We supply motion bases to builders of simulator cabins and to test labs, and now want one of our own for mid-size cabins.
Please design a six-axis Stewart motion platform that carries and moves such a cabin.

1. Volume is 30 a year, built to order. Manufacturing cost should stay below EUR 30,000 each, without the control cabinet.
2. Payload is 880 kg. Its centre of mass may stand 600 mm above the deck in every pose, and 1,000 mm in moves of one axis.
3. Travel from the middle position, one axis at a time: at least 300 mm each way in surge and sway, 200 mm in heave, 18 degrees in roll and pitch, 30 degrees in yaw.
4. Speed: at least 250 mm/s in heave and 25 degrees/s in roll and pitch.
5. The deck may stand no higher than 1.6 m in its middle position, because our boarding steps end there.
6. The anchored footprint must fit within 2.2 by 2.2 m on a flat concrete floor, without a pit.
7. Mass is at most 650 kg.
8. Cabins bolt down with nine M16 bolts in three groups, 120 degrees apart. In each group one bolt lies 390 mm out from the centre, and two lie 300 mm out and 80 mm to either side.
9. Supply is 400 V three phase, with 18 kW of installed drive power. The cabinet stands outside the fence. A leg must come out without rewiring.
10. If power fails, the loaded deck must stay where it is.
11. It works in dusty indoor halls. All regular greasing must be possible from outside, without dismantling.
12. The maker is a general machine builder with welding, sheet metal, machining and assembly. Castings, forgings, extrusions, mouldings, grinding, heat treatment and coatings can be bought from regional suppliers.

The designer's answer:

**From cabin to leg**

Six equal legs join three pairs of points on the base to three pairs under the deck, turned by 60 degrees. The lower joints lie 775 mm from the centre, 100 mm to each side of their corner; the upper ones lie 568 mm out and 72 mm to each side. At mid-stroke a leg is 1,195 mm long from pin to pin and rises 1,057 mm.

Payload, top frame and upper joints come to about 1,000 kg. At rest a leg carries 1,000 × 9.81 / 6 × 1,195 / 1,057 = 1.85 kN. With the payload's centre 600 mm up at the worst corner of the strokes, I estimate 5.8 kN, still to be tested.

Heave sets the stroke: 200 mm up needs 180 mm of leg and 200 mm down needs 173 mm. I take 400 mm, from 995 to 1,395 mm.

**Keeping the deck below the boarding steps**

| Leg | Result | Verdict |
|---|---|---|
| Motor in line with the screw | the 299 mm motor lengthens the leg; deck at about 1,725 mm | over 1.6 m |
| Motor folded beside the barrel, with a belt | deck at 1,396 mm | chosen |
| Hydraulic cylinder | needs a power pack, hoses and oil | more to buy and maintain |

The motor lies on the inner side of each leg.

**Force against speed in one screw**

A tilt of 25 degrees/s moves the fastest leg at about 233 mm/s; I design for 300.

| Screw | Result with a 9.55 N m, 3,000 rpm motor and a 22:26 belt drive |
|---|---|
| Trapezoidal, about 35 % efficient overall | about 2.5 kN: too weak |
| Ball screw, 5 mm lead | 3,300 rpm at 233 mm/s: too fast |
| Ball screw, 20 mm lead | 3.1 kN: too weak |
| Ball screw, 10 mm lead | 6.17 kN, and 2,130 rpm at 300 mm/s: chosen |

Pulleys of 22 and 26 teeth give 9.55 × 26/22 × 2π / 0.010 × 0.87 = 6.17 kN rated and 18.5 kN peak. Peak torque pulls 28.6 / 0.028 = 1,020 N on the belt, which may carry 1,200. The belt's preload has still to be worked out, as the motor's shaft may carry only 1,050 N there.

I work out the leg's pieces at 18.5 kN. The rod, a 32 mm tube with a 26 mm bore, has 183 mm² left at its threads, so it sees 101 MPa. Two 7204 B bearings take the screw's thrust.

A ball screw runs back under load, so each motor has a 12 N m spring-applied brake. It holds 12 × 26/22 × 2π / 0.010 = 8.9 kN.

**Joints with swing but no play**

Rod ends are cheap, but most tilt only about 15 degrees. An 18 degree deck tilt plus the leg's own lean exceeds that, and their play would knock when the load reverses. I use Hooke joints: a shaft in two taper roller bearings, with a cross pin in two more. The lower joints use 32008 bearings, the upper ones 32006, and all pins 30203. One pin, pin bearing and pin cap serve both ends, which helps the cost.

With a level bore, the upper shaft would stand 85 degrees from the leg at mid-stroke, and the fork would fold toward its housing. Tilting the bore by 30 degrees opens this to 112.

The upper shaft is the most highly stressed: 18.5 kN × 55 mm on a 30 mm diameter gives 384 MPa before the notch. Its shoulder therefore has a 0.8 mm root radius. Whether that is enough isn't shown: yield and fatigue at the notch must be calculated before release.

**A leg that must not turn its own nut**

The piston must not turn with the screw, so a bronze key runs in a groove of the barrel. The leg then lacks one freedom. A swivel in the upper fork, on two 30203 bearings, returns it.

**Running past the end**

Limit switches stop each leg 15 mm before polyurethane buffers, 35 mm long at the rear and 45 at the front. I estimate 46 J for a leg at full speed. At 5 kN/mm the rear buffer then yields √(2 × 46 / 5,000,000) m = 4.3 mm, of the 17 available before metal meets.

A switch alone would not do. If it failed at peak torque, the overrun could overload the thrust bearings, and a leg driven alone with the full payload could use up its front buffer and jolt whoever sits in the cabin. Each drive must therefore take off the torque toward an end at 995 and 1,395 mm as well, read from its encoder; this isn't in the model's notes on the drives yet.

**Frames**

Three pedestals, joined by 100 × 80 tubes, form one base. Six loose pedestals would weigh less but would have to be aligned on site. The top is a 10 mm plate on 40 × 30 tubes; a solid plate of equal depth would break the mass limit. Its ribs pass beside the cabin bolts and leave their nuts free.

**Materials and processes at 30 a year**

Cost and volume speak against patterns and forging dies, so the pieces come from stock. The barrel is extruded to a profile of its own, because of its groove; an extrusion die costs far less.

| Pieces | Material | Process and what it asks |
|---|---|---|
| Frames | S235 | laser, mitre saw, welding; seats drilled or milled after welding |
| Joint housings | S355 | milled; one straight bore |
| Shafts, pins, studs | 42CrMo4 | turned, ground; reliefs behind the threads |
| Clevises, forks | C45 | milled; corner radii for the cutter |
| Joint caps | C45 | turned, drilled |
| Joint sleeves | S355 | turned from tube |
| Belt case, cylinder caps, piston | 6061-T6 | milled or turned, anodised |
| Barrel | 6063-T6 | size 63 profile, honed; groove broached right through |
| Rod | C45 tube | turned, ground, chromed |
| Bush, key | phosphor bronze | turned; milled |
| Buffers; tip guide | TPU; acetal | turned |

Motors, ball screws, belts, pulleys, bearings, seals, switches and connectors are bought.

**Cables**

Motor, brake, encoder and three switch leads share one 28 mm conduit per leg. It loops to the floor and ends in a single plug on a closed box, two legs to a box. The cabinet's cables stay wired to the boxes.

**Assembly and service**

Weld and paint the frames, then build the twelve joints. Build each cylinder from the barrel: rear cap, screw with piston and rod, thrust bearings, belt case, front cap, motor, belt. Add swivel and joints. Anchor the base, bolt on and prop the legs, lower the top onto them, plug in and teach the zeros.

Nipples on the outside feed joints, swivel and rod bush. The ball nut is greased through a plugged port with the leg at 1,375 mm. The thrust bearings are sealed for life.

**Check**

| Target | Verdict |
|---|---|
| 880 kg in the stated poses | to be tested: 5.8 kN estimated with the centre 600 mm up, 5.5 at 1,000 mm in moves of one axis, 6.17 rated |
| Surge, sway 300 mm | met: 355, 365 on the shorter side |
| Heave 200 mm | met: 222 up, 233 down |
| Roll, pitch 18° | met: 21, 23 |
| Yaw 30° | met: 37 |
| Heave 250 mm/s | met: 327 at the slowest height |
| Roll, pitch 25°/s | met: about 32 |
| Deck 1.6 m | met: 1,396 mm |
| Footprint 2.2 × 2.2 m, flat floor | met: 1,975 × 1,711 mm, twelve M12 anchors |
| Mass 650 kg | to be tested: 570 estimated |
| Nine M16 bolts | met: 18 mm holes |
| 400 V, 18 kW | met: 6 × 3 kW |
| Leg out without rewiring | met: one plug |
| Hold without power | missed: a broken belt frees its leg; with whole belts the brakes hold 8.9 kN a leg, to be tested |
| Dust; greasing from outside | seals to be tested; greasing met, one port plug a leg comes out |
| EUR 30,000 | not costed; shared pin parts and stock material serve it, but parts and hours have yet to be priced |

Weak spots, of which I accept only the last; the others stay open, and the model still lacks the screw brakes that the first calls for:
- The belt is the only link between brake and screw, so a broken belt releases that leg. The buffers are not sized for that fall. Before release each screw therefore needs a brake of its own that closes when the belt breaks. Its place has to be worked out, as the belt case has no room for it below the screw, and so have its wiring, how it senses the break, and its torque: 5,800 × 0.010 / 2π = 9.2 N m to hold the estimated load, and more to stop a fall.
- If a limit switch and the cut-off by the encoder both fail at peak torque, the overrun may overload the thrust bearings. They are then changed. A leg driven alone with the full payload may also use up its front buffer. That would jolt whoever sits in the cabin. The front buffer and the bearings must be made larger, or a cut-off added that is independent of the drive.
- At the lowest corners of the strokes the conduit bends to about 60 mm, or 6.7 diameters of its thickest cable. Unless the cable's maker allows that, the loop or the cable must change.
- A belt change needs the deck propped and the zero taught again.

design.py (build123d, millimetres) builds the pieces and their assembly, and ends with product, the parts list, where each made piece names the folder of its shop programs. Its other words: bodies: what moves as one, the first standing still; joins: how the copies of a body hold; joints: a tree, each at 0 in the pose drawn; stops: copies that meet at the end of a range; loops: pins that close a linkage; couples: gears, screws, belts and cables; cables: drawn only; order: each copy with the way it comes from, and how far; show: about six seconds of the product at work; stands: false if it is held, hung or bolted down; mounted: what a wall, door or bench holds; carries: the load of its use; yearly: how many are made in a year; spec: the ratings, loads, sizes and flows of such a product; drives: what moves each axis; tools: tool points with their payload. Part 1 of 3:

FILE: design.py
"""Six-axis electric motion platform: a welded base and top, joined by six fold-back servo cylinders on Hooke joints."""
import math
from typing import NamedTuple

from build123d import *


UP = (Align.CENTER, Align.CENTER, Align.MIN)
DOWN = (Align.CENTER, Align.CENTER, Align.MAX)
FLIP = Rot(180, 0, 0)
SIDES = (-1, 1)
CORNERS = (0, 120, 240)
SIN60, TAN30 = math.sin(math.radians(60)), math.tan(math.radians(30))

# Fits, on the diameter
SLIP, PRESS = 0.05, 0.08  # pilots; the rod's bush
SEAT, BALL_SEAT = 0.02, 0.012  # shafts in roller bearings; in ball bearings and the screw's pulley
SET_SEAT = -0.01  # the cone next to a nut slides on its shaft, and is clamped against a spacer
LEAD_IN = 0.5
EDGE_BREAK = 0.3  # the mill takes so much off the open edges of plates, housings, forks, cases and front caps; they are drawn square
SHIM_T = 0.5  # shims are picked in steps of 0.05 to take the end play out of each pair of cups or outer rings


class Thread(NamedTuple):
    pitch: float
    core: float
    clear: float
    head: float
    sunk: float
    key: float
    sunk_key: float


METRIC = {4: Thread(0.7, 3.3, 4.5, 7, 8.96, 3, 2.5), 5: Thread(0.8, 4.2, 5.5, 8.5, 11.2, 4, 3), 6: Thread(1, 5, 6.6, 10, 13.44, 5, 4),
          8: Thread(1.25, 6.8, 9, 13, 17.92, 6, 5), 10: Thread(1.5, 8.5, 11, 16, 22.4, 8, 6), 12: Thread(1.75, 10.2, 13.5, 18, 26.88, 10, 8)}

# The deck's place over the middle of the floor, and its turn about x, y and z
DECK_AT, DECK_TURN = (-22, 32, 1406), (-10.5, -7.5, 1)
DECK_MID = 1396  # height of the deck with all legs at mid-stroke

# Base
PEDESTAL_AT, PEDESTAL_W, PEDESTAL_D = 895, 400, 200
PLATE_T, FOOT_D, FOOT_R = 10, 260, 3
WEB_OUT, WEB_H = 90, 80
RIB_XS, RIB_FOOT = (-152, 0, 152), 35
RIB_OUTLINE = [(0, 0), (RIB_FOOT, 0), (PEDESTAL_D / 2 - WEB_OUT, WEB_H), (0, WEB_H)]
PEDESTAL_TOP_T, PEDESTAL_TOP_R = 20, 1
PEDESTAL_H = PLATE_T + WEB_H + PEDESTAL_TOP_T
ANCHOR_X, ANCHOR_Y, ANCHOR_HOLE = 100, 115, 14
ANCHOR_THREAD, ANCHOR_WASHER = 12, (13, 24, 2.5)  # the anchor bolts go 100 into the concrete, and end here at the floor
EARTH_AT = (50, 118)  # the M6 earth screw of each foot, on a spot that is kept free of paint
DRAIN_D = 12  # drains and vents of the closed sections
BEAM_W, BEAM_H, BEAM_WALL, BEAM_R = 100, WEB_H, 5, 10
BEAM_AT = PEDESTAL_AT / 2 + PEDESTAL_W / 2 * SIN60
BEAM_L = 2 * (PEDESTAL_AT * SIN60 - PEDESTAL_W / 4)
BEAM_MITRE, BEAM_DRAINS = 60, (-450, 450)
LOWER_AT, LOWER_X = 775, 100  # centres of the lower joints

# Top
DECK_CORNER, DECK_SHORT, DECK_T, DECK_R = 552, 280, 10, 2
DECK_SIDE = DECK_CORNER / 2 + DECK_SHORT / 2 * SIN60
DECK_HOLE, DECK_HOLES = 18, ((0, -390), (-80, -300), (80, -300))  # for M16 cabin bolts, at each corner
DECK_LEAD_HOLES, DECK_SLOT, DECK_SLOT_AT = ((91, 95), (125, 40)), (50, 22), (-60, -83)
DECK_EARTH_AT, WASHER_M6 = (-60, -115), (6.4, 12, 1.6)  # the M6 earth screw under the deck, on a spot that is kept free of paint
TUBE_W, TUBE_H, TUBE_WALL, TUBE_R = 40, 30, 4, 6
TUBE_MITRE, TUBE_VENT = 30, 5
LONG_RIB_AT, SHORT_RIB_AT = 245, 445
SHORT_RIM_L = DECK_SHORT - TUBE_W * TAN30
LONG_RIM_L = 2 * (DECK_CORNER * SIN60 - DECK_SHORT / 4) - TUBE_W * TAN30
LONG_RIB_L, SHORT_RIB_L = (2 * (DECK_SIDE - TUBE_W - at / 2) / SIN60 for at in (LONG_RIB_AT, SHORT_RIB_AT))
PAD_AT, PAD_W, PAD_D, PAD_T, PAD_R = 497, 286, 100, 11, 3
PAD_DROP = DECK_T + TUBE_H + PAD_T
UPPER_AT, UPPER_X = 568, 72  # centres of the upper joints


class Taper(NamedTuple):
    """A taper roller bearing to ISO 355: widths in all, of the cone and of the cup, its rollers, and its cones' angles and apex."""
    name: str
    bore: float
    od: float
    t: float
    cone: float
    cup: float
    roller: float
    rollers: int
    angle: float
    lean: float
    apex: float
    reach: float
    grams: tuple


B32008 = Taper("32008", 40, 68, 19, 19, 14.5, 6.6, 22, 13.9, 12.4, -114, 126, (89, 181))
B32006 = Taper("32006", 30, 55, 17, 17, 13, 5.9, 19, 16, 14.1, -77, 87.5, (56, 114))
B30203 = Taper("30203", 17, 40, 13.25, 12, 11, 5.4, 14, 13.1, 11, -66, 74.3, (25, 50))


class LockNut(NamedTuple):
    """A slotted nut KM to DIN 981 with its tab washer MB to DIN 5406, whose inner tab lies in a slot of the shaft."""
    size: int
    thread: float
    pitch: float
    od: float
    h: float
    face: float
    washer_od: float
    washer_t: float
    tab: float
    slot: float  # depth in the shaft
    grams: tuple


KM3 = LockNut(3, 17, 1, 28, 5, 24, 32, 1, 4, 1.5, (13, 3))
KM4 = LockNut(4, 20, 1, 32, 6, 26, 36, 1, 4, 1.5, (19, 4))
KM6 = LockNut(6, 30, 1.5, 45, 7, 38, 49, 1.25, 5, 2.5, (43, 8))
KM8 = LockNut(8, 40, 1.5, 58, 9, 50, 62, 1.25, 6, 2.5, (85, 12))
NUT_SLOT, NUT_BEVEL, TABS, TAB_LEAN, TAB_PLAY = 2, 30, 11, 25, 0.1

# Hooke joints, packed with grease: z runs from the cross pin along the shaft into its housing, y toward the frame
NEAR_FACE, CAP_T = 50, 6
NEAR_CONE, FAR_SET, SEAL_LIP = 55, 7, 2
# Grease goes in behind the far bearing, through both, and out under the seal, whose lip points outward. The lower joints have their nipple in the blind cap;
# the upper ones have it in the crown, over one of four holes in the cap's spigot
FEED_D, FEED_ANGLES = 4, (0, 90, 180, 270)
SPACER_LAND = 3  # each seat runs on so far, and centres the spacer between the cones
HEAD_D, HEAD_END, TONGUE_W, TONGUE_END, TONGUE_R = 48, 43, 28, 41.5, 5  # the shaft's head in the slot of its fork
RELIEF_W = 3
SHOULDER_R = 0.8  # ground into the root of the upper shaft's shoulder, under the chamfer of its near cone
DOWEL_D = 8
HOUSING_SLOT = (DOWEL_D + 1, DOWEL_D + SLIP)  # the first dowel places a housing; the second clocks it, in a slot that points at the first
# The hinges have no stops of their own: the legs' buffers keep the shafts to these angles from upright, and the pins to these between leg and shaft
SWINGS = {"lower shaft": (-23, 54), "lower pin": (78, 141), "upper pin": (73, 152), "upper shaft": (-32, 101)}
EYE_THREAD, EYE_TAP = 8, 15  # an eye lifts one leg with its joints, not the whole machine


class Joint(NamedTuple):
    name: str
    bearing: Taper
    length: float
    width: float
    crown: float
    bevel: float
    blend: float
    tilt: float
    seat: float  # from the cross pin to the housing's seat
    foot: tuple  # width, length, thickness
    foot_at: float
    bolt: tuple  # thread, length
    bolt_x: float
    bolt_pitch: float
    dowels: tuple
    dowel: tuple  # length, and how much of it stands in the frame
    cap_d: float
    cap_pcd: float
    cap_screw: tuple
    cap_tap: float
    boss: tuple  # diameter, height, bevel
    cage: float  # bore that clears the bearing's cage
    sleeve_bore: float
    spacer_d: float
    seal: tuple
    nut: LockNut

    @property
    def far_face(self):
        return NEAR_FACE + self.length

    @property
    def far_cone(self):
        return self.far_face - FAR_SET

    @property
    def shaft_end(self):
        return self.far_cone + self.nut.washer_t + self.nut.h + self.nut.pitch

    @property
    def sleeve_l(self):
        return self.far_cone - NEAR_CONE - 2 * self.bearing.t - SHIM_T

    @property
    def crown_corners(self):
        half = self.width / 2
        return [(-half, self.bevel - self.crown), (self.bevel - half, -self.crown), (half - self.bevel, -self.crown), (half, self.bevel - self.crown)]

    @property
    def seat_plane(self):
        """In the middle of the foot: z into the frame, y along the foot toward the cross pin."""
        return Rot(self.tilt - 90, 0, 0) * Pos(0, -self.foot_at, self.seat)

    @property
    def bolts(self):
        return [(s * self.bolt_x, k * self.bolt_pitch) for s in SIDES for k in (-1, 0, 1)]

    @property
    def dowel_depth(self):
        return self.dowel[0] - self.dowel[1] + 2

    @property
    def slot_place(self):
        """On the seat, at the second dowel, with x toward the first."""
        (x0, y0), (x, y) = self.dowels
        return Pos(x, y) * Rot(0, 0, math.degrees(math.atan2(y0 - y, x0 - x)))

    @property
    def cap_holes(self):
        return circle_of(self.cap_pcd, (45, 135, 225, 315))


LOWER = Joint("Lower", B32008, length=160, width=124, crown=60, bevel=37, blend=25, tilt=0, seat=70, foot=(180, 160, 20), foot_at=130, bolt=(12, 35), bolt_x=77, bolt_pitch=63,
              dowels=((-45, 50), (45, -50)), dowel=(20, 10), cap_d=100, cap_pcd=82, cap_screw=(6, 20), cap_tap=16, boss=(66, 6, 2), cage=64, sleeve_bore=58, spacer_d=46, seal=(48, 62, 8), nut=KM8)
UPPER = Joint("Upper", B32006, length=90, width=96, crown=48, bevel=26, blend=20, tilt=30, seat=108, foot=(140, 90, 15), foot_at=65, bolt=(10, 25), bolt_x=59, bolt_pitch=32,
              dowels=((-36, 16), (36, 16)), dowel=(16, 8), cap_d=78, cap_pcd=65, cap_screw=(5, 16), cap_tap=12, boss=(52, 2, 1), cage=52, sleeve_bore=46, spacer_d=35, seal=(38, 50, 7), nut=KM6)

# Clevis and rod fork: x along the cross pin, z from the pin into the leg
FORK_W, FORK_D, SLOT_W, SLOT_END, SLOT_R = 66, 60, 30, 36, 9
NILOS_D, NILOS_T = 38, 0.3  # a sealing disc between tongue and cone rubs on each cup, and lets old grease out
PIN_CUP = TONGUE_W / 2 + NILOS_T + B30203.t
PIN_SPIGOT = FORK_W / 2 - PIN_CUP - SHIM_T
PIN_L = TONGUE_W + 2 * B30203.cone
PIN_COLLAR = (22, 2)  # the pin is pressed home on its collar
PIN_CAP_T, PIN_CAP_PCD, PIN_CAP_TAP, PIN_CAP_RECESS = 4, 49, 7.5, (31, 1.5)
CLEVIS_H, CLEVIS_FLANGE, CLEVIS_FILLET = 120, (76, 10), 8
CLEVIS_PILOT, CLEVIS_SCREW_XY, CLEVIS_TAP = (24, 4), (20, 18), 18
FORK_H = 82
SWIVEL_ROOM, SWIVEL_CAGE = 38.5, 36.6  # the rod turns in two taper bearings inside its fork
SWIVEL_CONE, SPACER_T, SWIVEL_FEED = 46.5, 2, 43.5  # grease goes in beside the nut, through both bearings and out under the seal's lip
SWIVEL_SPACER_D = 22
SWIVEL_SHOULDER = SWIVEL_CONE + 2 * B30203.t + SPACER_T
RETAINER_Z = SWIVEL_SHOULDER - B30203.t + B30203.cup
RETAINER_L = FORK_H - RETAINER_Z
RETAINER_THREAD, RETAINER_PITCH, RETAINER_RELIEF = 48, 1.5, (72, 74.5)  # a threaded ring, set with locking compound, clamps the cups and takes the leg's pull
SPANNER_PCD, SPANNER_HOLE, SWIVEL_SEAL, RETAINER_LIP = 39.5, (4, 4), (24, 32, 4), 1.5
LIP_GRIP = 0.45  # that seal has no spring, so its lip is moulded so much smaller than the stud on each side
STUD_SHANK, STUD_END = 83.5, 131
STUD_TIP, STUD_COLLAR = 39.5, SWIVEL_SEAL[0]
STUD_THREAD, STUD_THREAD_L, STUD_FLATS = 28, 31, (27, 100, 116)  # flats for a 27 spanner

# Cylinder: z from the lower pin along the leg, y toward the motor
LEG_MIN, STROKE, SPARE = 995, 400, 15  # pin to pin; the spare at each end lies between limit switch and buffer
CASE_W, CASE_Y, CASE_R = 100, (-42, 165), 4
COVER_T, CASE_H, CEILING = 10, 48, 12
CASE_Z = CLEVIS_H + COVER_T
CASE_TOP = CASE_Z + CASE_H
ROOM_W, ROOM_Y, ROOM_R = 74, (-37, 154), 8
COVER_SCREWS = [(s * 43, y) for s in SIDES for y in (-25, 25, 120)]
COVER_DOWELS, COVER_DOWEL = [(s * 43, 90) for s in SIDES], (5, 12)
DOWEL_SLOT = (COVER_DOWEL[0] + 1, COVER_DOWEL[0] + SLIP)  # the first dowel places the cover; the second clocks it, in a slot that points at the first
COVER_TAP, COVER_SINK = 15, 6
NUT_WAY, TIE_SINK, BEARING_PILOT = 38, 8, 3.5
PULLEY_WAY, WASHER_ROOM = 42, 7  # room for the ends of the motor's pulley, through the ceiling and so deep into the cover
MOTOR_Y, MOTOR_STEP = 104, 4  # the motor stands on a step of the case, so that the belt runs on the middle of its shaft
MOTOR_Z = CASE_TOP - MOTOR_STEP
TENSION_TRAVEL = 4  # its pilot and its screws slide in slots
MOTOR_NUT, NICHE, NICHE_WALL = (8, 13, 6.5), (18, 30, 6.5), 2.5  # its square nuts lie in niches, whose walls keep them from turning
JACK_X, JACK_L, JACK_TAP, JACK_HEAD, JACK_NUT = 15, 20, 11, (10, 4), 3  # two M6 bolts in the rear cap push the motor off, and set and keep the belt's tension
BARREL_W, BARREL_R, BORE, TIE_PITCH = 75, 6, 63, 56.5  # ISO 15552 size 63
TIES = [(s * TIE_PITCH / 2, t * TIE_PITCH / 2) for s in SIDES for t in SIDES]
BARREL_L = 565
BARREL_TAP = 24
LINE_AT, LINE_W, LINE_DEEP = 22, 2.4, 1.2
SWITCH_Y, SWITCH_SLOT, SWITCH_MOUTH = 14, (6, 5), (4.4, 1.2)  # T-slots for the switches, their inside
SWITCH_L, SWITCH_TRIPS = 28, ((1, 1, 0), (1, -1, 25), (-1, 1, STROKE))  # lower limit, home, upper limit: side, slot, stroke
KEYWAY_W, KEYWAY_TO = 8.1, 34.5  # it runs right through, so the ram can be drawn out at the front
VENT_Z = 695
GREASE_AT, PORT_THREAD, PORT_PITCH = 1375, 8, 1  # with the leg at this length the ball nut's nipple stands behind the plugged port
REAR_CAP_H, FRONT_CAP_H, FRONT_BOSS, FRONT_SINK = 35, 50, (50, 5), 8.5
BARREL_Z = CASE_TOP + REAR_CAP_H
FRONT_Z = BARREL_Z + BARREL_L
SPIGOT_SEAT = (66, 3.5, 0.3)  # in each end of the barrel: diameter, depth, lead-in
SPIGOT_L, SPIGOT_D = 3, SPIGOT_SEAT[0] - 0.1  # the caps close on flange sealant
THRUST, THRUST_ABUTMENT = (20, 47, 14), (40, 1)  # two sealed 7204 B, matched back to back and greased for life
THRUST_Z = CASE_TOP - BEARING_PILOT + SHIM_T
SCREW_SHOULDER = THRUST_Z + 2 * THRUST[2]
# A leg at full speed brings 46 J. Driven past its switch with peak torque and full load it brings 250 J below and 270 above, which squeeze
# the buffers (64 Shore D, 5 and 3 kN/mm) by 10 and 13.5. Metal would meet after 17 and 16, and the buffers would fill their pockets after 18.
# The thrust bearings bear an overrun with rated torque; after one with peak torque they are changed
REAR_BUFFER, FRONT_BUFFER, BUFFER_SEAT = (32, 50, 35), (46, 57, 45), 3
REAR_FLOOR, FRONT_FLOOR = -5, 20  # from the barrel's ends; the pockets are as wide as the bore, so that the buffers can bulge
BEAD, BEAD_W = 0.5, 1.5  # each buffer snaps into an undercut of its seat
BUSH_OD, BUSH_Z, BUSH_L, BUSH_GROOVE, BUSH_FEED = 44, 26, 20, (4, 1), 5
WIPER_OD, WIPER_W, WIPER_H, WIPER_GRIP = 42, 7, 10, 0.6  # its outer lip scrapes the rod, its inner lip keeps the bush's grease in
WIPER_Z = FRONT_CAP_H + FRONT_BOSS[1] - WIPER_W
NIPPLE_Z, NIPPLE_TAP, GREASE_WAY = BUSH_Z + BUSH_FEED, 7, 3

# Ball screw 25 x 10 with a DIN 69051 nut, and the ram. The screw's ball track and the nut's balls are left out
SCREW_D, LEAD, SCREW_TOP = 25, 10, 783
DRIVE_END, SCREW_END, TIP_D, TIP_GUIDE = 17, 137, 15, (25.6, 14)
NUT_D, NUT_L, NUT_FLANGE, NUT_FLATS, NUT_FLANGE_T, NUT_PCD, NUT_ANGLES = 40, 85, 62, 48, 12, 51, (45, 90, 135, 225, 270, 315)
STOP_RING, STOP_FLOOR = (27, 60, 8), 1.5  # it hides the heads of the nut's screws, and meets the rear buffer
PISTON_D, PISTON_L, NOSE_D, NOSE_END, PISTON_TAP = 62.4, 60, 45, 95, 15
NUT_ROOM, ROD_SEAT, ROD_LIP = 74, 79, 26.5  # the rod is screwed home on a ledge over the nut, which takes the leg's push
BREATHER_D, BREATHER_Z = 3, 73.5  # the hollow rod breathes over the nut's end
STRIP_ZS, STRIP_W, STRIP_BORE, MAGNET_Z, MAGNET_W, MAGNET_BORE = (26, 47), 10, 60, 39, 5, 56
GUIDE_KEY, GUIDE_KEY_R, GUIDE_KEY_Z, GUIDE_KEY_FLOOR = (8, 7, 22), 2, 13, 27  # it runs in the grease of the barrel
ROD_D, ROD_PLAY = 32, 0.1
ROD_BORE, ROD_PITCH, ROD_THREAD_L, ROD_TAP = 26, 1.5, 18, 35  # both threads are set with locking compound; eight turns in the piston hold more than the tube
NUT_LOW = BARREL_Z + REAR_FLOOR + REAR_BUFFER[2] + STOP_RING[2]  # the nut's flange, with the stop ring on the rear buffer
ROD_L = LEG_MIN - SPARE - STUD_END - NUT_LOW - NUT_FLANGE_T - ROD_SEAT
SWITCHES = [(side, slot, NUT_LOW + SPARE + stroke + NUT_FLANGE_T + MAGNET_Z + MAGNET_W / 2) for side, slot, stroke in SWITCH_TRIPS]
PORT_Z = NUT_LOW + SPARE + GREASE_AT - LEG_MIN + NUT_FLANGE_T / 2

# Belt drive, HTD 8M, 22 : 26. The motor pulls 340 N rated and 1020 N at its peak, of the 1200 that the belt may carry.
# The belt runs 26 from the motor's flange, where the 686 N that the shaft may carry at its end come to 1050 N
BELT_PITCH, BELT_TEETH, BELT_W, BELT_BACK, BELT_LAND, MOTOR_TEETH, SCREW_TEETH = 8, 50, 30, 1.55, 0.686, 22, 26
BELT_TOOTH = ((0.95, 3.15), (1.75, 2.6), (2.35, 1.55), (2.9, 0))  # half a tooth: along the belt, into the pulley
PULLEY_Z, PULLEY_L, PULLEY_FLANGE, PULLEY_HUB = 131, 34, (60, 1.5), 34
MOTOR_PULLEY_R, SCREW_PULLEY_R = (teeth * BELT_PITCH / (2 * math.pi) for teeth in (MOTOR_TEETH, SCREW_TEETH))
WASHER_D, WASHER_T, WASHER_GAP, END_SCREW = 30, 4.5, 0.5, (6, 20)  # keys carry the torque; the end screws have a locking patch
SCREW_KEY, MOTOR_KEY = (5, 25, 3, 151), (6, 28, 3.5, 148)  # DIN 6885: width, length, depth in the shaft, height of its middle

# Servo motor, 100 frame: 95 pilot, four M8 on 115, shaft 22 x 45
MOTOR_W, MOTOR_L, MOTOR_FLANGE_T, MOTOR_BEVEL, MOTOR_COVER = 100, 287, 12, 18, (90, 2)
MOTOR_END = (96, 10)
MOTOR_TOP = MOTOR_L + MOTOR_END[1]
EAR_PCD, EAR_D, EAR_SCREW = 89, 7, (3, 5.5, 2)  # the cover's four ears; thread, head and key of their screws
MOTOR_SEAM = 0.6  # where the end shields meet the stator's frame
RATING_PLATE, RATING_DROP = (0.5, 32, 65), 15
MOTOR_PILOT, MOTOR_PCD, MOTOR_SHAFT, MOTOR_COLLAR = (95, 3), 115, (22, 45), (30, 7)
ROTOR, STATOR, BRAKE, ENCODER = (56, 34, 165), (90, 20, 179), (82, 197, 236), (56, 236, 274)  # diameter, from, to
MOTOR_SHAFT_END, END_TAP = MOTOR_Z - MOTOR_SHAFT[1], 18
MOTOR_TAIL, STATOR_SLOTS, MOTOR_BEARINGS = 20, 12, {"front": (30, 62, 16, 2), "rear": (20, 47, 14, 181)}  # 6206 and 6204, with their heights
SOCKET_X, SOCKET_Y, SOCKET_Z, SOCKET_END, PLUG_L = 16, 64, 265, 235, 62
MOTOR_RATED, MOTOR_PEAK, EFFICIENCY, LEG_SPEED = 9.55, 28.6, 0.87, 300  # N m; screw and belt; mm/s

# Grease nipple, DIN 71412 C
GREASE_NIPPLE_D = 10  # thread, major diameter
GREASE_NIPPLE_DEEP = 5.5  # length of the thread
GREASE_NIPPLE_AF = 11  # hexagon, across flats
GREASE_NIPPLE_BODY = 14.0  # height of the hexagon
GREASE_NIPPLE_ANGLE = 90  # the head's lean from the thread's axis
GREASE_NIPPLE_Z = 9.0  # height at which the head's axis leaves the thread's
GREASE_NIPPLE_OUT = 5.5  # along the head's axis to its foot
GREASE_NIPPLE_HEAD = 6.5  # diameter of the head's bead, which the coupler grips

# Flush grease nipple, DIN 3405 A, for a pointed nozzle
FUNNEL_THREAD, FUNNEL_DEEP, FUNNEL_AF, FUNNEL_H = 6, 5, 7, 3  # in each housing or its cap, pin cap, fork and ball nut

# Tubular cable lug
LUG_HOLE = 6.4  # hole in the palm
LUG_B = 11  # palm width
LUG_T = 2.0  # palm thickness
LUG_L = 26  # length overall
LUG_TUBE = 6.8  # tube diameter
LUG_INNER = 4.8  # tube bore
LUG_BARREL = 9  # tube length for the crimp
LUG_END = LUG_L - LUG_B / 2

# Conduit: it is corrugated, and drawn smooth
BRACKET_W, BRACKET_T, BRACKET_R, BRACKET_Z, BRACKET_OUT = 70, 3, 3, (140, 230), 72
BRACKET_SCREWS, FITTING_OUT, FITTING_THREAD, FITTING_L, CONDUIT_D = [(s * 22, 150) for s in SIDES], 45, 32, 30, 28
FITTING_HOLE, FITTING_NUT = FITTING_THREAD + 0.5, (36, 4)
FITTING_BORE, FITTING_NECK = 24, 18
INSERT, INSERT_SQUEEZE, FITTING_CAP = (27, 8, 20), 1.5, (9, 23)  # the cap squeezes a rubber insert, which grips each cable and shuts the conduit
# The loop has a radius of 88 at mid-stroke, and of about 70 (7.5 diameters of its thickest cable) at the ends of each axis;
# only at the lowest corners of the strokes, where two loops press on each other, does it close to 60
LOOM_BOW, LOOM_SAG = (27, 94, 25), (60, 650, 100, 25)  # how it leaves its fitting, and where it hangs, each with its lean
LOOM_LANDS = (20, 550)  # where it meets the floor
LOOM_PLUG, LOOM_PLUG_X, LOOM_PLUG_AT, LOOM_PLUG_Z = (36, 44), 24, 360, 26  # its 600 of conduit run on along the floor to the plug
COUPLING_THREAD, COUPLING_L, SOCKET_FLANGE, SOCKET_TAIL, WALL_NUT = 30, 10, (34, 2), (25, 14), (30, 4)


class Cable(NamedTuple):
    d: float
    lane: tuple  # its place in the insert and the conduit
    off: float = 0  # from the middle of its plug or clip


POWER_CABLES = (Cable(9, (-5.5, 2.5), 3), Cable(5, (-3.5, -6), -5))  # motor and brake
ENCODER_CABLES = (Cable(8, (5, 3.5)),)
SWITCH_LEADS = (Cable(2.5, (2.5, -8.5), -1.25), Cable(2.5, (6.5, -5.5), 1.25), Cable(2.5, (-8.5, -4)))
LEAD_DEEP, SLOT_COVER_Z, SLOT_COVERS, BARB = 3.7, 265, {"Short": 30, "Long": 430}, (0.4, 1.2)  # rubber strips snap into the slots over the leads
CLIP, CLIP_WAY, CLIP_AT, CLIP_SCREW = (17, 10, 5), (5, 2.2), (30, 13), 8  # two clips squeeze the leads onto the bracket

# At each corner both plugs screw onto sockets in a closed and earthed box on the floor; the cabinet's cables enter it by two glands.
# The O-rings under sockets and glands are left out
BOX_W, BOX_D, BOX_H, BOX_R, BOX_WALL, BOX_PILLAR = 125, 80, 53, 5, 4, 13
BOX_AT = LOOM_PLUG_AT - LOOM_PLUG[1] - 2 * SOCKET_FLANGE[1] - BOX_D / 2
BOX_FLANGE, BOX_BOLT, BOX_HOLE, BOX_EARTH = (22, 40), 8, 25.3, (-14, 36)
LID_T, LID_SCREW_IN, LID_TAP = 4, 6, 10
LID_GROOVE, GASKET = (2, 2), (1.4, 2.4)  # width and height
GLAND_THREAD, GLAND_DEEP, GLAND_AF, GLAND_HEX, GLAND_NECK, GLAND_H = 25, 8, 29, 6.5, 18, 27  # EN 62444, M25 x 1.5
GLAND_SEAL = (17, 21.2)
EARTH_LEAD, EARTH_BOW = 6, 120  # 10 mm2, and how far out it lies on the floor


def circle_of(pcd, angles):
    return [(pcd / 2 * math.cos(math.radians(a)), pcd / 2 * math.sin(math.radians(a))) for a in angles]


PIN_CAP_HOLES = circle_of(PIN_CAP_PCD, (30, 150, 270))
SPANNER_HOLES = circle_of(SPANNER_PCD, (0, 90, 180, 270))
MOTOR_HOLES = circle_of(MOTOR_PCD, (45, 135, 225, 315))
MOTOR_SCREWS = [(x, y + MOTOR_Y) for x, y in MOTOR_HOLES]
NICHES = [(math.copysign((CASE_W - NICHE[0]) / 2 - NICHE_WALL, x), y) for x, y in MOTOR_SCREWS]
EARS = circle_of(EAR_PCD, (45, 135, 225, 315))
NUT_HOLES = circle_of(NUT_PCD, NUT_ANGLES)
SHIMS = {"Lower shim": (LOWER.sleeve_bore, B32008.od), "Upper shim": (UPPER.sleeve_bore, B32006.od), "Pin shim": (PIN_CAP_RECESS[0], B30203.od), "Thrust shim": (NUT_WAY, THRUST[1])}


def bevelled(*corners):
    """An outline (r, z) in which a corner (r, z, c) is chamfered by c."""
    out = []
    for k, (r, z, *c) in enumerate(corners):
        if not c:
            out.append((r, z))
            continue
        for r2, z2, *_ in (corners[k - 1], corners[(k + 1) % len(corners)]):
            f = c[0] / math.hypot(r2 - r, z2 - z)
            out.append((r + (r2 - r) * f, z + (z2 - z) * f))
    return out


def ring_outline(bore, od, length, c=LEAD_IN):
    return bevelled((bore / 2, 0, c), (od / 2, 0, c), (od / 2, length, c), (bore / 2, length, c))


def half_section(outline):
    with BuildSketch(Plane.XZ) as section:
        Polygon(*outline, align=None)
    return section.sketch


def turned(outline):
    with BuildPart() as piece:
        revolve(half_section(outline), Axis.Z)
    return piece.part


def drilled(d, depth):
    Cylinder(d / 2, depth, align=DOWN, mode=Mode.SUBTRACT)


def bored(d, depth, c=LEAD_IN):
    drilled(d, depth)
    Cone(d / 2, d / 2 + c, c, align=DOWN, mode=Mode.SUBTRACT)


def drill_depth(d, depth):
    return depth + 3 * METRIC[d].pitch


def tapped(d, depth):
    drilled(d, depth)
    drilled(METRIC[d].core, drill_depth(d, depth))


def countersunk(d, depth):
    rim = METRIC[d].sunk / 2 + 0.1
    drilled(METRIC[d].clear, depth)
    Cone(d / 2, rim, rim - d / 2, align=DOWN, mode=Mode.SUBTRACT)


def counterbored(d, sink, depth):
    drilled(METRIC[d].clear, depth)
    drilled(METRIC[d].head + 1, sink)


def spots(frame, points):
    return [frame * Pos(*p) for p in points]


# ---------------------------------------------------------------- base and top

def make_foot_plate():
    with BuildPart() as plate:
        with BuildSketch():
            RectangleRounded(PEDESTAL_W, FOOT_D, FOOT_R)
            with GridLocations(2 * ANCHOR_X, 2 * ANCHOR_Y, 2, 2):
                Circle(ANCHOR_HOLE / 2, mode=Mode.SUBTRACT)
            Circle(DRAIN_D / 2, mode=Mode.SUBTRACT)
        extrude(amount=PLATE_T)
        with Locations(EARTH_AT):
            Hole(6 / 2)
    return plate.part


def make_pedestal_web():
    with BuildPart() as web:
        Box(PEDESTAL_W - 2 * PLATE_T, WEB_H, PLATE_T, align=UP)
    return web.part


def make_pedestal_end():
    with BuildPart() as end:
        with BuildSketch():
            Rectangle(PEDESTAL_D, WEB_H)
            Circle(DRAIN_D / 2, mode=Mode.SUBTRACT)
        extrude(amount=PLATE_T)
    return end.part


def make_pedestal_rib():
    with BuildPart() as rib:
        with BuildSketch():
            Polygon(*RIB_OUTLINE, align=None)
        extrude(amount=PLATE_T)
    return rib.part


def seat_holes(joint, x, y):
    """Bolt and dowel holes for a pair of housings, x to each side of the middle."""
    return [[(s * x + u, y + v) for s in SIDES for u, v in holes] for holes in (joint.bolts, joint.dowels)]


PEDESTAL_BOLTS, PEDESTAL_DOWELS = seat_holes(LOWER, LOWER_X, PEDESTAL_AT - LOWER_AT - LOWER.foot_at)
PEDESTAL_DOWELS = [(-x, y) for x, y in PEDESTAL_DOWELS]
PAD_BOLTS, PAD_DOWELS = seat_holes(UPPER, UPPER_X, UPPER_AT - UPPER.foot_at - PAD_AT)


def seat_plate(w, d, t, r, joint, bolts, dowels):
    with BuildPart() as plate:
        with BuildSketch():
            RectangleRounded(w, d, r)
        extrude(amount=-t)
        with Locations(*bolts):
            drilled(joint.bolt[0], t)
        with Locations(*dowels):
            drilled(DOWEL_D, t)
    return plate.part


def make_pedestal_top():
    return seat_plate(PEDESTAL_W, PEDESTAL_D, PEDESTAL_TOP_T, PEDESTAL_TOP_R, LOWER, PEDESTAL_BOLTS, PEDESTAL_DOWELS)


def make_joint_pad():
    # Holes that lie over a tube run on through its wall; here they end with the pad
    return seat_plate(PAD_W, PAD_D, PAD_T, PAD_R, UPPER, PAD_BOLTS, PAD_DOWELS)


def mitred_tube(w, h, wall, r, length, mitre, vent, vents):
    """Rectangular tube along x, longest on its -y side, with vents underneath."""
    out = w * math.tan(math.radians(mitre))
    with BuildPart() as tube:
        with BuildSketch(Plane.YZ):
            RectangleRounded(w, h, r)
            RectangleRounded(w - 2 * wall, h - 2 * wall, r - wall, mode=Mode.SUBTRACT)
        extrude(amount=length / 2 + out, both=True)
        with BuildSketch():
            Polygon((-length / 2 - out, -w), (length / 2 + out, -w), (length / 2 - out, w), (-length / 2 + out, w), align=None)
        extrude(amount=h, both=True, mode=Mode.INTERSECT)
        with Locations(*[(x, 0, 0) for x in vents]):
            drilled(vent, h)
    return tube.part


def make_base_beam():
    return mitred_tube(BEAM_W, BEAM_H, BEAM_WALL, BEAM_R, BEAM_L, BEAM_MITRE, DRAIN_D, BEAM_DRAINS)


def top_tube(length):
    return mitred_tube(TUBE_W, TUBE_H, TUBE_WALL, TUBE_R, length, TUBE_MITRE, TUBE_VENT, (0,))


def make_long_rim():
    return top_tube(LONG_RIM_L)


def make_short_rim():
    return top_tube(SHORT_RIM_L)


def make_long_rib():
    return top_tube(LONG_RIB_L)


def make_short_rib():
    return top_tube(SHORT_RIB_L)


def at_deck_corners(points):
    return [tuple(p.position)[:2] for a in CORNERS for p in spots(Rot(0, 0, a + 60), points)]


DECK_OUTLINE = at_deck_corners([(s * DECK_SHORT / 2, -DECK_CORNER) for s in SIDES])
DECK_HOLE_PLACES = at_deck_corners(DECK_HOLES) + list(DECK_LEAD_HOLES)


def make_deck_plate():
    with BuildPart() as deck:
        with BuildSketch() as outline:
            Polygon(*DECK_OUTLINE, align=None)
            fillet(outline.vertices(), DECK_R)
            with Locations(*DECK_HOLE_PLACES):
                Circle(DECK_HOLE / 2, mode=Mode.SUBTRACT)
            with Locations(DECK_SLOT_AT):
                SlotOverall(*DECK_SLOT, mode=Mode.SUBTRACT)
        extrude(amount=DECK_T)
        with Locations(DECK_EARTH_AT):
            Hole(6 / 2)
    return deck.part


# ---------------------------------------------------------------- Hooke joints

CROWN_FEED = Pos(0, -UPPER.crown, UPPER.far_cone) * Rot(90, 0, 0)


def housing(j):
    half, (foot_w, foot_l, foot_t), seat = j.width / 2, j.foot, j.seat_plane
    with BuildPart() as block:
        with BuildSketch(Plane.XY.offset(NEAR_FACE)) as section:
            Polygon((-half, j.seat), *j.crown_corners, (half, j.seat), align=None)
            fillet(section.vertices().sort_by(Axis.Y)[:4], j.blend)
        extrude(amount=j.length)
        if j.tilt:
            split(bisect_by=Plane(seat), keep=Keep.BOTTOM)
            split(bisect_by=Plane(seat * Pos(0, foot_l / 2) * Rot(-90, 0, 0)), keep=Keep.BOTTOM)
        with Locations(*[seat * Pos(s * (foot_w / 2 + half) / 2, 0) for s in SIDES]):
            Box(foot_w / 2 - half, foot_l, foot_t, align=DOWN)
        with Locations(*spots(seat, j.bolts)):
            drilled(METRIC[j.bolt[0]].clear, foot_t)
        with Locations(seat * Pos(*j.dowels[0])):
            bored(DOWEL_D, j.dowel_depth)
        with BuildSketch(Plane(seat * j.slot_place)):
            SlotOverall(*HOUSING_SLOT)
        extrude(amount=-j.dowel_depth, mode=Mode.SUBTRACT)
        chamfer(block.edges(Select.LAST).group_by(Axis(seat))[-1], LEAD_IN)
        for face in (Pos(0, 0, NEAR_FACE) * FLIP, Pos(0, 0, j.far_face)):
            with Locations(face):
                bored(j.bearing.od, j.length, 1)
            with Locations(*spots(face, j.cap_holes)):
                tapped(j.cap_screw[0], j.cap_tap)
        if j is LOWER:
            with Locations(Pos(0, -j.crown, j.foot_at) * Rot(90, 0, 0)):
                tapped(EYE_THREAD, EYE_TAP)
        else:
            with Locations(CROWN_FEED):
                tapped(FUNNEL_THREAD, NIPPLE_TAP)
                drilled(METRIC[FUNNEL_THREAD].core, j.crown)
    return block.part


def make_lower_housing():
    return housing(LOWER)


def make_upper_housing():
    return housing(UPPER)


def shaft_outline(j):
    b, neck, relief = j.bearing, j.seal[0] / 2, j.far_cone - LEAD_IN
    near, far, waist, root = (b.bore + SEAT) / 2, (b.bore + SET_SEAT) / 2, b.bore / 2 - 0.5, b.bore / 2 - 0.75 * j.nut.pitch
    step = [(HEAD_D / 2, HEAD_END, LEAD_IN), (neck, HEAD_END)] if neck < HEAD_D / 2 else []
    low, high = NEAR_CONE + b.t + SPACER_LAND, j.far_cone - b.t - SPACER_LAND
    return bevelled((0, 0), (HEAD_D / 2, 0), *step, (neck, NEAR_CONE, 1), (near, NEAR_CONE), (near, low), (waist, low + 2), (waist, high - 2),
                    (far, high), (far, relief - RELIEF_W), (root, relief - RELIEF_W), (root, relief), (b.bore / 2, relief), (b.bore / 2, j.shaft_end, 1), (0, j.shaft_end))


def tab_slot(nut, cone, end):
    """The slot for a tab washer on a shaft's +x side, from the face of a bearing out through the end of the thread."""
    with BuildSketch(Plane(Pos(nut.thread / 2 - nut.slot, 0, (cone + end) / 2) * Rot(0, 90, 0))) as slot:
        SlotCenterToCenter(abs(end - cone), nut.tab)
    return slot.sketch


def joint_shaft(j, shoulder_r=0):
    with BuildPart() as shaft:
        revolve(half_section(shaft_outline(j)), Axis.Z)
        if shoulder_r:
            fillet(shaft.edges().filter_by(GeomType.CIRCLE).sort_by_distance((0, 0, NEAR_CONE))[0], shoulder_r)
        Sphere(HEAD_D / 2, arc_size2=0, align=DOWN)
        with BuildSketch(Plane.XZ):
            with Locations(*[(s * (TONGUE_W + HEAD_D) / 2, TONGUE_END - HEAD_D) for s in SIDES]):
                RectangleRounded(HEAD_D, 2 * HEAD_D, TONGUE_R)
        extrude(amount=HEAD_D, both=True, mode=Mode.SUBTRACT)
        with Locations(*[Rot(0, s * 90, 0) * Pos(0, 0, TONGUE_W / 2) for s in SIDES]):
            bored(B30203.bore, TONGUE_W)
        with Locations(Rot(0, 90, 0) * Pos(0, 0, TONGUE_W / 2)):
            drilled(PIN_COLLAR[0] + 0.5, PIN_COLLAR[1])
            with Locations((0, 0, -PIN_COLLAR[1])):
                bored(B30203.bore, PIN_COLLAR[1])
        extrude(tab_slot(j.nut, j.far_cone, j.shaft_end), j.nut.tab, mode=Mode.SUBTRACT)
    return shaft.part


def make_lower_shaft():
    return joint_shaft(LOWER)


def make_upper_shaft():
    return joint_shaft(UPPER, SHOULDER_R)


def sleeve_outline(j):
    return ring_outline(j.sleeve_bore, j.bearing.od - 0.2, j.sleeve_l)


def make_lower_sleeve():
    return turned(sleeve_outline(LOWER))


def make_upper_sleeve():
    return turned(sleeve_outline(UPPER))


def cone_spacer_outline(b, od, span):
    """It is faced to length at assembly, so that the tight nut leaves the bearings without play; span is over both cones."""
    return ring_outline(b.bore + 0.2, od, span - 2 * b.cone, 0.3)


def make_lower_cone_spacer():
    return turned(cone_spacer_outline(B32008, LOWER.spacer_d, LOWER.far_cone - NEAR_CONE))


def make_upper_cone_spacer():
    return turned(cone_spacer_outline(B32006, UPPER.spacer_d, UPPER.far_cone - NEAR_CONE))


def make_swivel_cone_spacer():
    return turned(cone_spacer_outline(B30203, SWIVEL_SPACER_D, SWIVEL_SHOULDER - SWIVEL_CONE))


def through_cap_outline(j):
    """The caps have their flange on z = 0 and their spigot below."""
    b, lip, seal_top, back = j.bearing, j.seal[0] / 2 + 0.5, CAP_T - SEAL_LIP, NEAR_FACE - NEAR_CONE + 1
    spigot, end = (b.od - SLIP) / 2, NEAR_FACE - NEAR_CONE - b.t + b.cup
    return bevelled((j.cage / 2, end), (spigot, end, LEAD_IN), (spigot, 0), (j.cap_d / 2, 0, LEAD_IN), (j.cap_d / 2, CAP_T, LEAD_IN), (lip, CAP_T), (lip, seal_top),
                    (j.seal[1] / 2, seal_top), (j.seal[1] / 2, back, LEAD_IN), (j.cage / 2, back))


def blind_cap_outline(j):
    b, (boss_d, boss_h, boss_c), room = j.bearing, j.boss, j.nut.od / 2 + 1
    spigot, end, ceiling = (b.od - SLIP) / 2, b.cup - b.t - FAR_SET, j.shaft_end - j.far_face + 2
    return bevelled((j.cage / 2, end), (spigot, end, LEAD_IN), (spigot, 0), (j.cap_d / 2, 0, LEAD_IN), (j.cap_d / 2, CAP_T, LEAD_IN), (boss_d / 2, CAP_T), (boss_d / 2, CAP_T + boss_h, boss_c),
                    (0, CAP_T + boss_h), (0, ceiling), (room, ceiling), (room, 5 - FAR_SET), (j.cage / 2, 5 - FAR_SET))


SPIGOT_FEEDS = [Rot(0, 0, a) * Pos(B32006.od / 2, 0, -FAR_SET) * Rot(0, 90, 0) for a in FEED_ANGLES]


def screwed_cap(outline, thickness, screw, holes, nipple=False, feeds=()):
    with BuildPart() as cap:
        revolve(half_section(outline), Axis.Z)
        with Locations(*spots(Pos(0, 0, thickness), holes)):
            countersunk(screw, thickness)
        if nipple:
            Hole(FUNNEL_THREAD / 2)
        if feeds:
            with Locations(*feeds):
                drilled(FEED_D, FEED_D)
    return cap.part


def make_lower_through_cap():
    return screwed_cap(through_cap_outline(LOWER), CAP_T, LOWER.cap_screw[0], LOWER.cap_holes)


def make_upper_through_cap():
    return screwed_cap(through_cap_outline(UPPER), CAP_T, UPPER.cap_screw[0], UPPER.cap_holes)


def make_lower_blind_cap():
    return screwed_cap(blind_cap_outline(LOWER), CAP_T, LOWER.cap_screw[0], LOWER.cap_holes, nipple=True)


def make_upper_blind_cap():
    return screwed_cap(blind_cap_outline(UPPER), CAP_T, UPPER.cap_screw[0], UPPER.cap_holes, feeds=SPIGOT_FEEDS)


def pin_outline():
    r, collar, low, high = (B30203.bore + SEAT) / 2, PIN_COLLAR[0] / 2, TONGUE_W / 2 - PIN_COLLAR[1], TONGUE_W / 2
    return bevelled((0, -PIN_L / 2), (r, -PIN_L / 2, 1), (r, low), (collar, low), (collar, high), (r, high), (r, PIN_L / 2, 1), (0, PIN_L / 2))


def make_cross_pin():
    return turned(pin_outline())


def pin_cap_outline():
    spigot, end, (recess, deep) = (B30203.od - SLIP) / 2, -PIN_SPIGOT, PIN_CAP_RECESS
    return bevelled((recess / 2, end), (spigot, end, LEAD_IN), (spigot, 0), (FORK_D / 2, 0), (FORK_D / 2, PIN_CAP_T, LEAD_IN), (0, PIN_CAP_T), (0, end + deep), (recess / 2, end + deep))


def make_pin_cap():
    return screwed_cap(pin_cap_outline(), PIN_CAP_T, 4, PIN_CAP_HOLES, nipple=True)


def cheeks(frame=Pos()):
    """The two outer faces of a clevis or fork, with y toward its body."""
    return [frame * Rot(90, 0, 0) * Rot(0, s * 90, 0) * Pos(0, 0, FORK_W / 2) for s in SIDES]


def fork_side(height, flange=None):
    with BuildSketch(Plane.YZ) as side:
        Circle(FORK_D / 2)
        Rectangle(FORK_D, height, align=(Align.CENTER, Align.MIN))
        if flange:
            with Locations((0, height)):
                Rectangle(*flange, align=(Align.CENTER, Align.MAX))
            fillet([v for v in side.vertices() if abs(abs(v.X) - FORK_D / 2) + abs(v.Y - height + flange[1]) < 0.01], CLEVIS_FILLET - 0.01)
    return side.sketch


def fork_slot():
    with BuildSketch(Plane.XZ) as slot:
        with Locations((0, SLOT_END - FORK_D)):
            RectangleRounded(SLOT_W, 2 * FORK_D, SLOT_R)
    return slot.sketch


def pin_seats():
    for face in cheeks():
        with Locations(face):
            bored(B30203.od, FORK_W / 2)
        with Locations(*spots(face, PIN_CAP_HOLES)):
            tapped(4, PIN_CAP_TAP)


CLEVIS_SCREWS = [(s * CLEVIS_SCREW_XY[0], t * CLEVIS_SCREW_XY[1]) for s in SIDES for t in SIDES]


def make_clevis():
    with BuildPart() as clevis:
        extrude(fork_side(CLEVIS_H, CLEVIS_FLANGE), FORK_W / 2, both=True)
        extrude(fork_slot(), FORK_D, both=True, mode=Mode.SUBTRACT)
        with Locations((0, 0, CLEVIS_H)):
            Cylinder((CLEVIS_PILOT[0] - SLIP) / 2, CLEVIS_PILOT[1], align=UP)
        chamfer(clevis.edges().group_by(Axis.Z)[-1], LEAD_IN)
        with Locations(*spots(Pos(0, 0, CLEVIS_H), CLEVIS_SCREWS)):
            tapped(8, CLEVIS_TAP)
        pin_seats()
    return clevis.part


SWIVEL_STEP = SWIVEL_CONE + B30203.t - B30203.cup
SWIVEL_FEED_FACE = Pos(0, FORK_D / 2, SWIVEL_FEED) * Rot(-90, 0, 0)


def make_rod_fork():
    with BuildPart() as fork:
        extrude(fork_side(FORK_H), FORK_W / 2, both=True)
        extrude(fork_slot(), FORK_D, both=True, mode=Mode.SUBTRACT)
        with Locations((0, 0, FORK_H)):
            drilled(RETAINER_THREAD, FORK_H - RETAINER_RELIEF[1])
            drilled(SWIVEL_CAGE, FORK_H - SWIVEL_ROOM)
        with Locations((0, 0, RETAINER_RELIEF[1])):
            drilled(RETAINER_THREAD + 0.6, RETAINER_RELIEF[1] - RETAINER_RELIEF[0])
        with Locations((0, 0, RETAINER_RELIEF[0])):
            bored(B30203.od, RETAINER_RELIEF[0] - SWIVEL_STEP)
        with Locations(SWIVEL_FEED_FACE):
            drilled(FUNNEL_THREAD, FORK_D / 2)
        pin_seats()
    return fork.part


def stud_outline():
    r, thread, relief, middle = B30203.bore / 2, STUD_THREAD / 2, SWIVEL_CONE + LEAD_IN, SWIVEL_CONE + B30203.t
    loose, tight, root, neck, end = r + SET_SEAT / 2, r + SEAT / 2, r - 0.75 * KM3.pitch, thread - 0.75 * ROD_PITCH, STUD_END + STUD_THREAD_L
    return bevelled((0, STUD_TIP), (r, STUD_TIP, 0.7), (r, relief), (root, relief), (root, relief + 2), (loose, relief + 2), (loose, middle), (tight, middle + SPACER_T), (tight, SWIVEL_SHOULDER),
                    (STUD_COLLAR / 2, SWIVEL_SHOULDER, LEAD_IN), (STUD_COLLAR / 2, STUD_SHANK), (ROD_D / 2, STUD_SHANK, 1), (ROD_D / 2, STUD_END), (neck, STUD_END), (neck, STUD_END + RELIEF_W),
                    (thread, STUD_END + RELIEF_W), (thread, end, 1), (0, end))

def make_swivel_stud():
    across, low, high = STUD_FLATS
    with BuildPart() as stud:
        revolve(half_section(stud_outline()), Axis.Z)
        with Locations(*[(s * (across + ROD_D) / 2, 0, low) for s in SIDES]):
            Box(ROD_D, ROD_D, high - low, align=UP, mode=Mode.SUBTRACT)
        extrude(tab_slot(KM3, SWIVEL_CONE, STUD_TIP), KM3.tab, mode=Mode.SUBTRACT)
    return stud.part


def spacer_outline():
    return ring_outline(PIN_CAP_RECESS[0], B30203.od - 0.2, SPACER_T, 0.3)


def make_swivel_spacer():
    return turned(spacer_outline())


def retainer_outline():
    """z = 0 is the face that bears on the cup."""
    r, lip, seal, back = RETAINER_THREAD / 2, STUD_COLLAR / 2 + 0.5, RETAINER_L - RETAINER_LIP, B30203.t - B30203.cup + 1
    return bevelled((SWIVEL_CAGE / 2, 0), (r, 0, 1), (r, RETAINER_L, LEAD_IN), (lip, RETAINER_L), (lip, seal), (SWIVEL_SEAL[1] / 2, seal), (SWIVEL_SEAL[1] / 2, back, LEAD_IN), (SWIVEL_CAGE / 2, back))


def make_swivel_retainer():
    with BuildPart() as retainer:
        revolve(half_section(retainer_outline()), Axis.Z)
        with Locations(*spots(Pos(0, 0, RETAINER_L), SPANNER_HOLES)):
            drilled(*SPANNER_HOLE)
    return retainer.part


# ---------------------------------------------------------------- cylinder

def oblong(w, ys, r, z=0):
    with BuildSketch(Plane.XY.offset(z)) as outline:
        with Locations((0, sum(ys) / 2)):
            RectangleRounded(w, ys[1] - ys[0], r)
    return outline.sketch


def make_case_cover():
    with BuildPart() as cover:
        extrude(oblong(CASE_W, CASE_Y, CASE_R), COVER_T)
        with Locations(FLIP):
            bored(CLEVIS_PILOT[0], COVER_T)
        with Locations(*spots(Pos(0, 0, COVER_T), CLEVIS_SCREWS)):
            countersunk(8, COVER_T)
        with Locations((0, MOTOR_Y, COVER_T)):
            drilled(PULLEY_WAY, WASHER_ROOM)
        with BuildSketch():
            with Locations(COVER_DOWELS[0]):
                Circle(COVER_DOWEL[0] / 2)
            with Locations(COVER_DOWELS[1]):
                SlotOverall(*DOWEL_SLOT)
        extrude(amount=COVER_T, mode=Mode.SUBTRACT)
        chamfer(cover.edges(Select.LAST).group_by(Axis.Z)[-1], LEAD_IN)
        with Locations(*[Pos(*p) * FLIP for p in COVER_SCREWS]):
            counterbored(6, COVER_SINK, COVER_T)
    return cover.part


def make_belt_case():
    under, seat = CASE_H - CEILING, CASE_H - MOTOR_STEP
    with BuildPart() as case:
        extrude(oblong(CASE_W, CASE_Y, CASE_R), CASE_H)
        extrude(oblong(ROOM_W, ROOM_Y, ROOM_R), under, mode=Mode.SUBTRACT)
        with Locations((0, 0, CASE_H)):
            bored(THRUST[1], BEARING_PILOT)
            drilled(NUT_WAY, CEILING)
        with BuildSketch():
            with Locations(*NICHES):
                RectangleRounded(*NICHE)
        extrude(amount=under, mode=Mode.SUBTRACT)
        with Locations((0, BARREL_W / 2, seat)):
            Box(CASE_W, CASE_Y[1], MOTOR_STEP, align=(Align.CENTER, Align.MIN, Align.MIN), mode=Mode.SUBTRACT)
        with BuildSketch(Plane.XY.offset(seat)):
            with Locations((0, MOTOR_Y)):
                SlotCenterToCenter(TENSION_TRAVEL, MOTOR_PILOT[0], rotation=90)
        extrude(amount=-MOTOR_PILOT[1], mode=Mode.SUBTRACT)
        chamfer(case.edges(Select.LAST).group_by(Axis.Z)[-1], LEAD_IN)
        with BuildSketch(Plane.XY.offset(under)):
            with Locations((0, MOTOR_Y)):
                Circle(PULLEY_WAY / 2)
            with Locations(*MOTOR_SCREWS):
                SlotCenterToCenter(TENSION_TRAVEL, METRIC[8].clear, rotation=90)
        extrude(amount=CEILING, mode=Mode.SUBTRACT)
        with Locations(*[Pos(*p, under) * FLIP for p in TIES]):
            counterbored(8, TIE_SINK, CEILING)
        with Locations(*[Pos(*p) * FLIP for p in COVER_SCREWS]):
            tapped(6, COVER_TAP)
        with Locations(*[Pos(*p) * FLIP for p in COVER_DOWELS]):
            drilled(COVER_DOWEL[0], COVER_DOWEL[1] / 2 + 2)
        with Locations(*[Pos(x, CASE_Y[1], z - CASE_Z) * Rot(-90, 0, 0) for x, z in BRACKET_SCREWS]):
            drilled(5, CASE_Y[1] - ROOM_Y[1])
    return case.part


def buffer_seat(d, floor, way):
    """From the mouth of a buffer's seat round its undercut to the floor; way is 1 if it opens upward, -1 if downward."""
    return [(d / 2, floor + way * BUFFER_SEAT, LEAD_IN), (d / 2, floor + way * BEAD_W), (d / 2 + BEAD, floor + way * BEAD_W), (d / 2 + BEAD, floor)]


def rear_cap_outline():
    """The turned part of the cap, from its bearing bore round to its spigot; z = 0 is the barrel's end."""
    low, step, way, (abutment, gap) = -REAR_CAP_H, SCREW_SHOULDER - BARREL_Z, SCREW_D / 2 + 0.5, THRUST_ABUTMENT
    return bevelled((THRUST[1] / 2, low, LEAD_IN), (BARREL_W, low), (BARREL_W, 0), (SPIGOT_D / 2, 0), (SPIGOT_D / 2, SPIGOT_L, LEAD_IN), (BORE / 2, SPIGOT_L),
                    (BORE / 2, REAR_FLOOR + BUFFER_SEAT), *buffer_seat(REAR_BUFFER[1], REAR_FLOOR, 1), (way, REAR_FLOOR), (way, step + gap), (abutment / 2, step + gap),
                    (abutment / 2, step), (THRUST[1] / 2, step))


def front_cap_outline():
    (boss_d, boss_h), bush, way = FRONT_BOSS, BUSH_Z + BUSH_L, ROD_D / 2 + 0.3
    top = FRONT_CAP_H + boss_h
    return bevelled(*buffer_seat(FRONT_BUFFER[1], FRONT_FLOOR, -1)[::-1], (BORE / 2, FRONT_FLOOR - BUFFER_SEAT), (BORE / 2, -SPIGOT_L), (SPIGOT_D / 2, -SPIGOT_L, LEAD_IN), (SPIGOT_D / 2, 0),
                    (BARREL_W, 0), (BARREL_W, FRONT_CAP_H), (boss_d / 2, FRONT_CAP_H), (boss_d / 2, top, 1), (WIPER_OD / 2, top, LEAD_IN), (WIPER_OD / 2, WIPER_Z), (way, WIPER_Z), (way, bush),
                    (BUSH_OD / 2, bush), (BUSH_OD / 2, BUSH_Z, LEAD_IN), (FRONT_BUFFER[0] / 2, BUSH_Z), (FRONT_BUFFER[0] / 2, FRONT_FLOOR))


def barrel_square():
    with BuildSketch() as square:
        RectangleRounded(BARREL_W, BARREL_W, BARREL_R)
    return square.sketch


JACK_FACES = [Pos(s * JACK_X, BARREL_W / 2, MOTOR_Z + MOTOR_FLANGE_T - BARREL_Z) * Rot(-90, 0, 0) for s in SIDES]


def make_rear_cap():
    with BuildPart() as cap:
        revolve(half_section(rear_cap_outline()), Axis.Z)
        extrude(barrel_square(), BARREL_W, both=True, mode=Mode.INTERSECT)
        with Locations(*TIES):
            drilled(METRIC[8].clear, REAR_CAP_H)
        with Locations(*JACK_FACES):
            tapped(6, JACK_TAP)
    return cap.part


NIPPLE_FACE = Pos(0, BARREL_W / 2, NIPPLE_Z) * Rot(-90, 0, 0)


def make_front_cap():
    with BuildPart() as cap:
        revolve(half_section(front_cap_outline()), Axis.Z)
        extrude(barrel_square(), BARREL_W, both=True, mode=Mode.INTERSECT)
        with Locations(*spots(Pos(0, 0, FRONT_CAP_H), TIES)):
            counterbored(8, FRONT_SINK, FRONT_CAP_H)
        with Locations(NIPPLE_FACE):  # M10 x 1
            drilled(10, NIPPLE_TAP)
            drilled(9, NIPPLE_TAP + 2)
            drilled(GREASE_WAY, BARREL_W / 2)
    return cap.part


def barrel_section(stock=0):
    """The profile; it is extruded with stock in its bore and keyway, which are then honed and broached."""
    half, (slot_w, slot_deep), (mouth_w, mouth_deep) = BARREL_W / 2, SWITCH_SLOT, SWITCH_MOUTH
    with BuildSketch() as section:
        RectangleRounded(BARREL_W, BARREL_W, BARREL_R)
        Circle(BORE / 2 - stock, mode=Mode.SUBTRACT)
        with Locations(*TIES):
            Circle(METRIC[8].core / 2, mode=Mode.SUBTRACT)
        Rectangle(KEYWAY_TO - stock, KEYWAY_W - 2 * stock, align=(Align.MIN, Align.CENTER), mode=Mode.SUBTRACT)
        with Locations(*[Rot(0, 0, a) * Pos(half, s * LINE_AT) for a in (0, 90, 180, 270) for s in SIDES]):
            Polygon((-LINE_DEEP, 0), (0, -LINE_W / 2), (0, LINE_W / 2), align=None, mode=Mode.SUBTRACT)
        with Locations(*[Rot(0, 0, a) * Pos(half, s * SWITCH_Y) for a in (0, 180) for s in SIDES]):
            Rectangle(2 * mouth_deep, mouth_w, mode=Mode.SUBTRACT)
            with Locations((-(slot_deep + mouth_deep) / 2, 0)):
                Rectangle(slot_deep - mouth_deep, slot_w, mode=Mode.SUBTRACT)
    return section.sketch


VENT_FACE, PORT_FACE = (Pos(-BARREL_W / 2, 0, z - BARREL_Z) * Rot(0, -90, 0) for z in (VENT_Z, PORT_Z))


def make_barrel():
    with BuildPart() as barrel:
        extrude(barrel_section(), BARREL_L)
        for end in (FLIP, Pos(0, 0, BARREL_L)):
            with Locations(*spots(end, TIES)):
                drilled(8, BARREL_TAP)
            with Locations(end):
                bored(*SPIGOT_SEAT)
            with Locations(end * Pos(0, 0, -SPIGOT_SEAT[1])):
                Cone(BORE / 2 - 1, BORE / 2 + LEAD_IN, 1 + LEAD_IN, align=DOWN, mode=Mode.SUBTRACT)
        with Locations(VENT_FACE):
            drilled(6, BARREL_W / 2)
        with Locations(PORT_FACE):
            drilled(PORT_THREAD, BARREL_W / 2)
    return barrel.part


def bush_outline():
    r, out, (w, deep), mid = ROD_D / 2, (BUSH_OD + PRESS) / 2, BUSH_GROOVE, BUSH_FEED
    return bevelled((r, 0, LEAD_IN), (out, 0, LEAD_IN), (out, mid - w / 2), (out - deep, mid - w / 2), (out - deep, mid + w / 2), (out, mid + w / 2), (out, BUSH_L, LEAD_IN), (r, BUSH_L, LEAD_IN),
                    (r, mid + w / 2), (r + deep, mid + w / 2), (r + deep, mid - w / 2), (r, mid - w / 2))


def make_rod_bush():
    with BuildPart() as bush:
        revolve(half_section(bush_outline()), Axis.Z)
        with Locations(Pos(0, BUSH_OD, BUSH_FEED) * Rot(-90, 0, 0)):
            drilled(GREASE_WAY, BUSH_OD)
    return bush.part


def buffer_outline(size):
    bore, r, length, top = size[0] / 2, size[1] / 2, size[2], BEAD_W - 0.1
    return bevelled((bore, 0, LEAD_IN), (r + BEAD, 0, LEAD_IN), (r + BEAD, top), (r, top), (r, length, LEAD_IN), (bore, length, LEAD_IN))


def make_rear_buffer():
    return turned(buffer_outline(REAR_BUFFER))


def make_front_buffer():
    return turned(buffer_outline(FRONT_BUFFER))


PISTON_GROOVES = sorted([(z, STRIP_W, STRIP_BORE) for z in STRIP_ZS] + [(MAGNET_Z, MAGNET_W, MAGNET_BORE)])


def piston_outline():
    r, thread = PISTON_D / 2, ROD_D / 2
    grooves = [p for z, w, d in PISTON_GROOVES for p in ((r, z), (d / 2, z), (d / 2, z + w), (r, z + w))]
    return bevelled((NUT_D / 2, 0, LEAD_IN), (r, 0, LEAD_IN), *grooves, (r, PISTON_L, 1), (NOSE_D / 2, PISTON_L), (NOSE_D / 2, NOSE_END, 1), (thread, NOSE_END), (thread, ROD_SEAT + RELIEF_W),
                    (thread + 0.3, ROD_SEAT + RELIEF_W), (thread + 0.3, ROD_SEAT), (ROD_LIP / 2, ROD_SEAT), (ROD_LIP / 2, NUT_ROOM), (NUT_D / 2, NUT_ROOM))


KEY_FLOOR = Pos(GUIDE_KEY_FLOOR, 0, GUIDE_KEY_Z) * Rot(0, 90, 0)
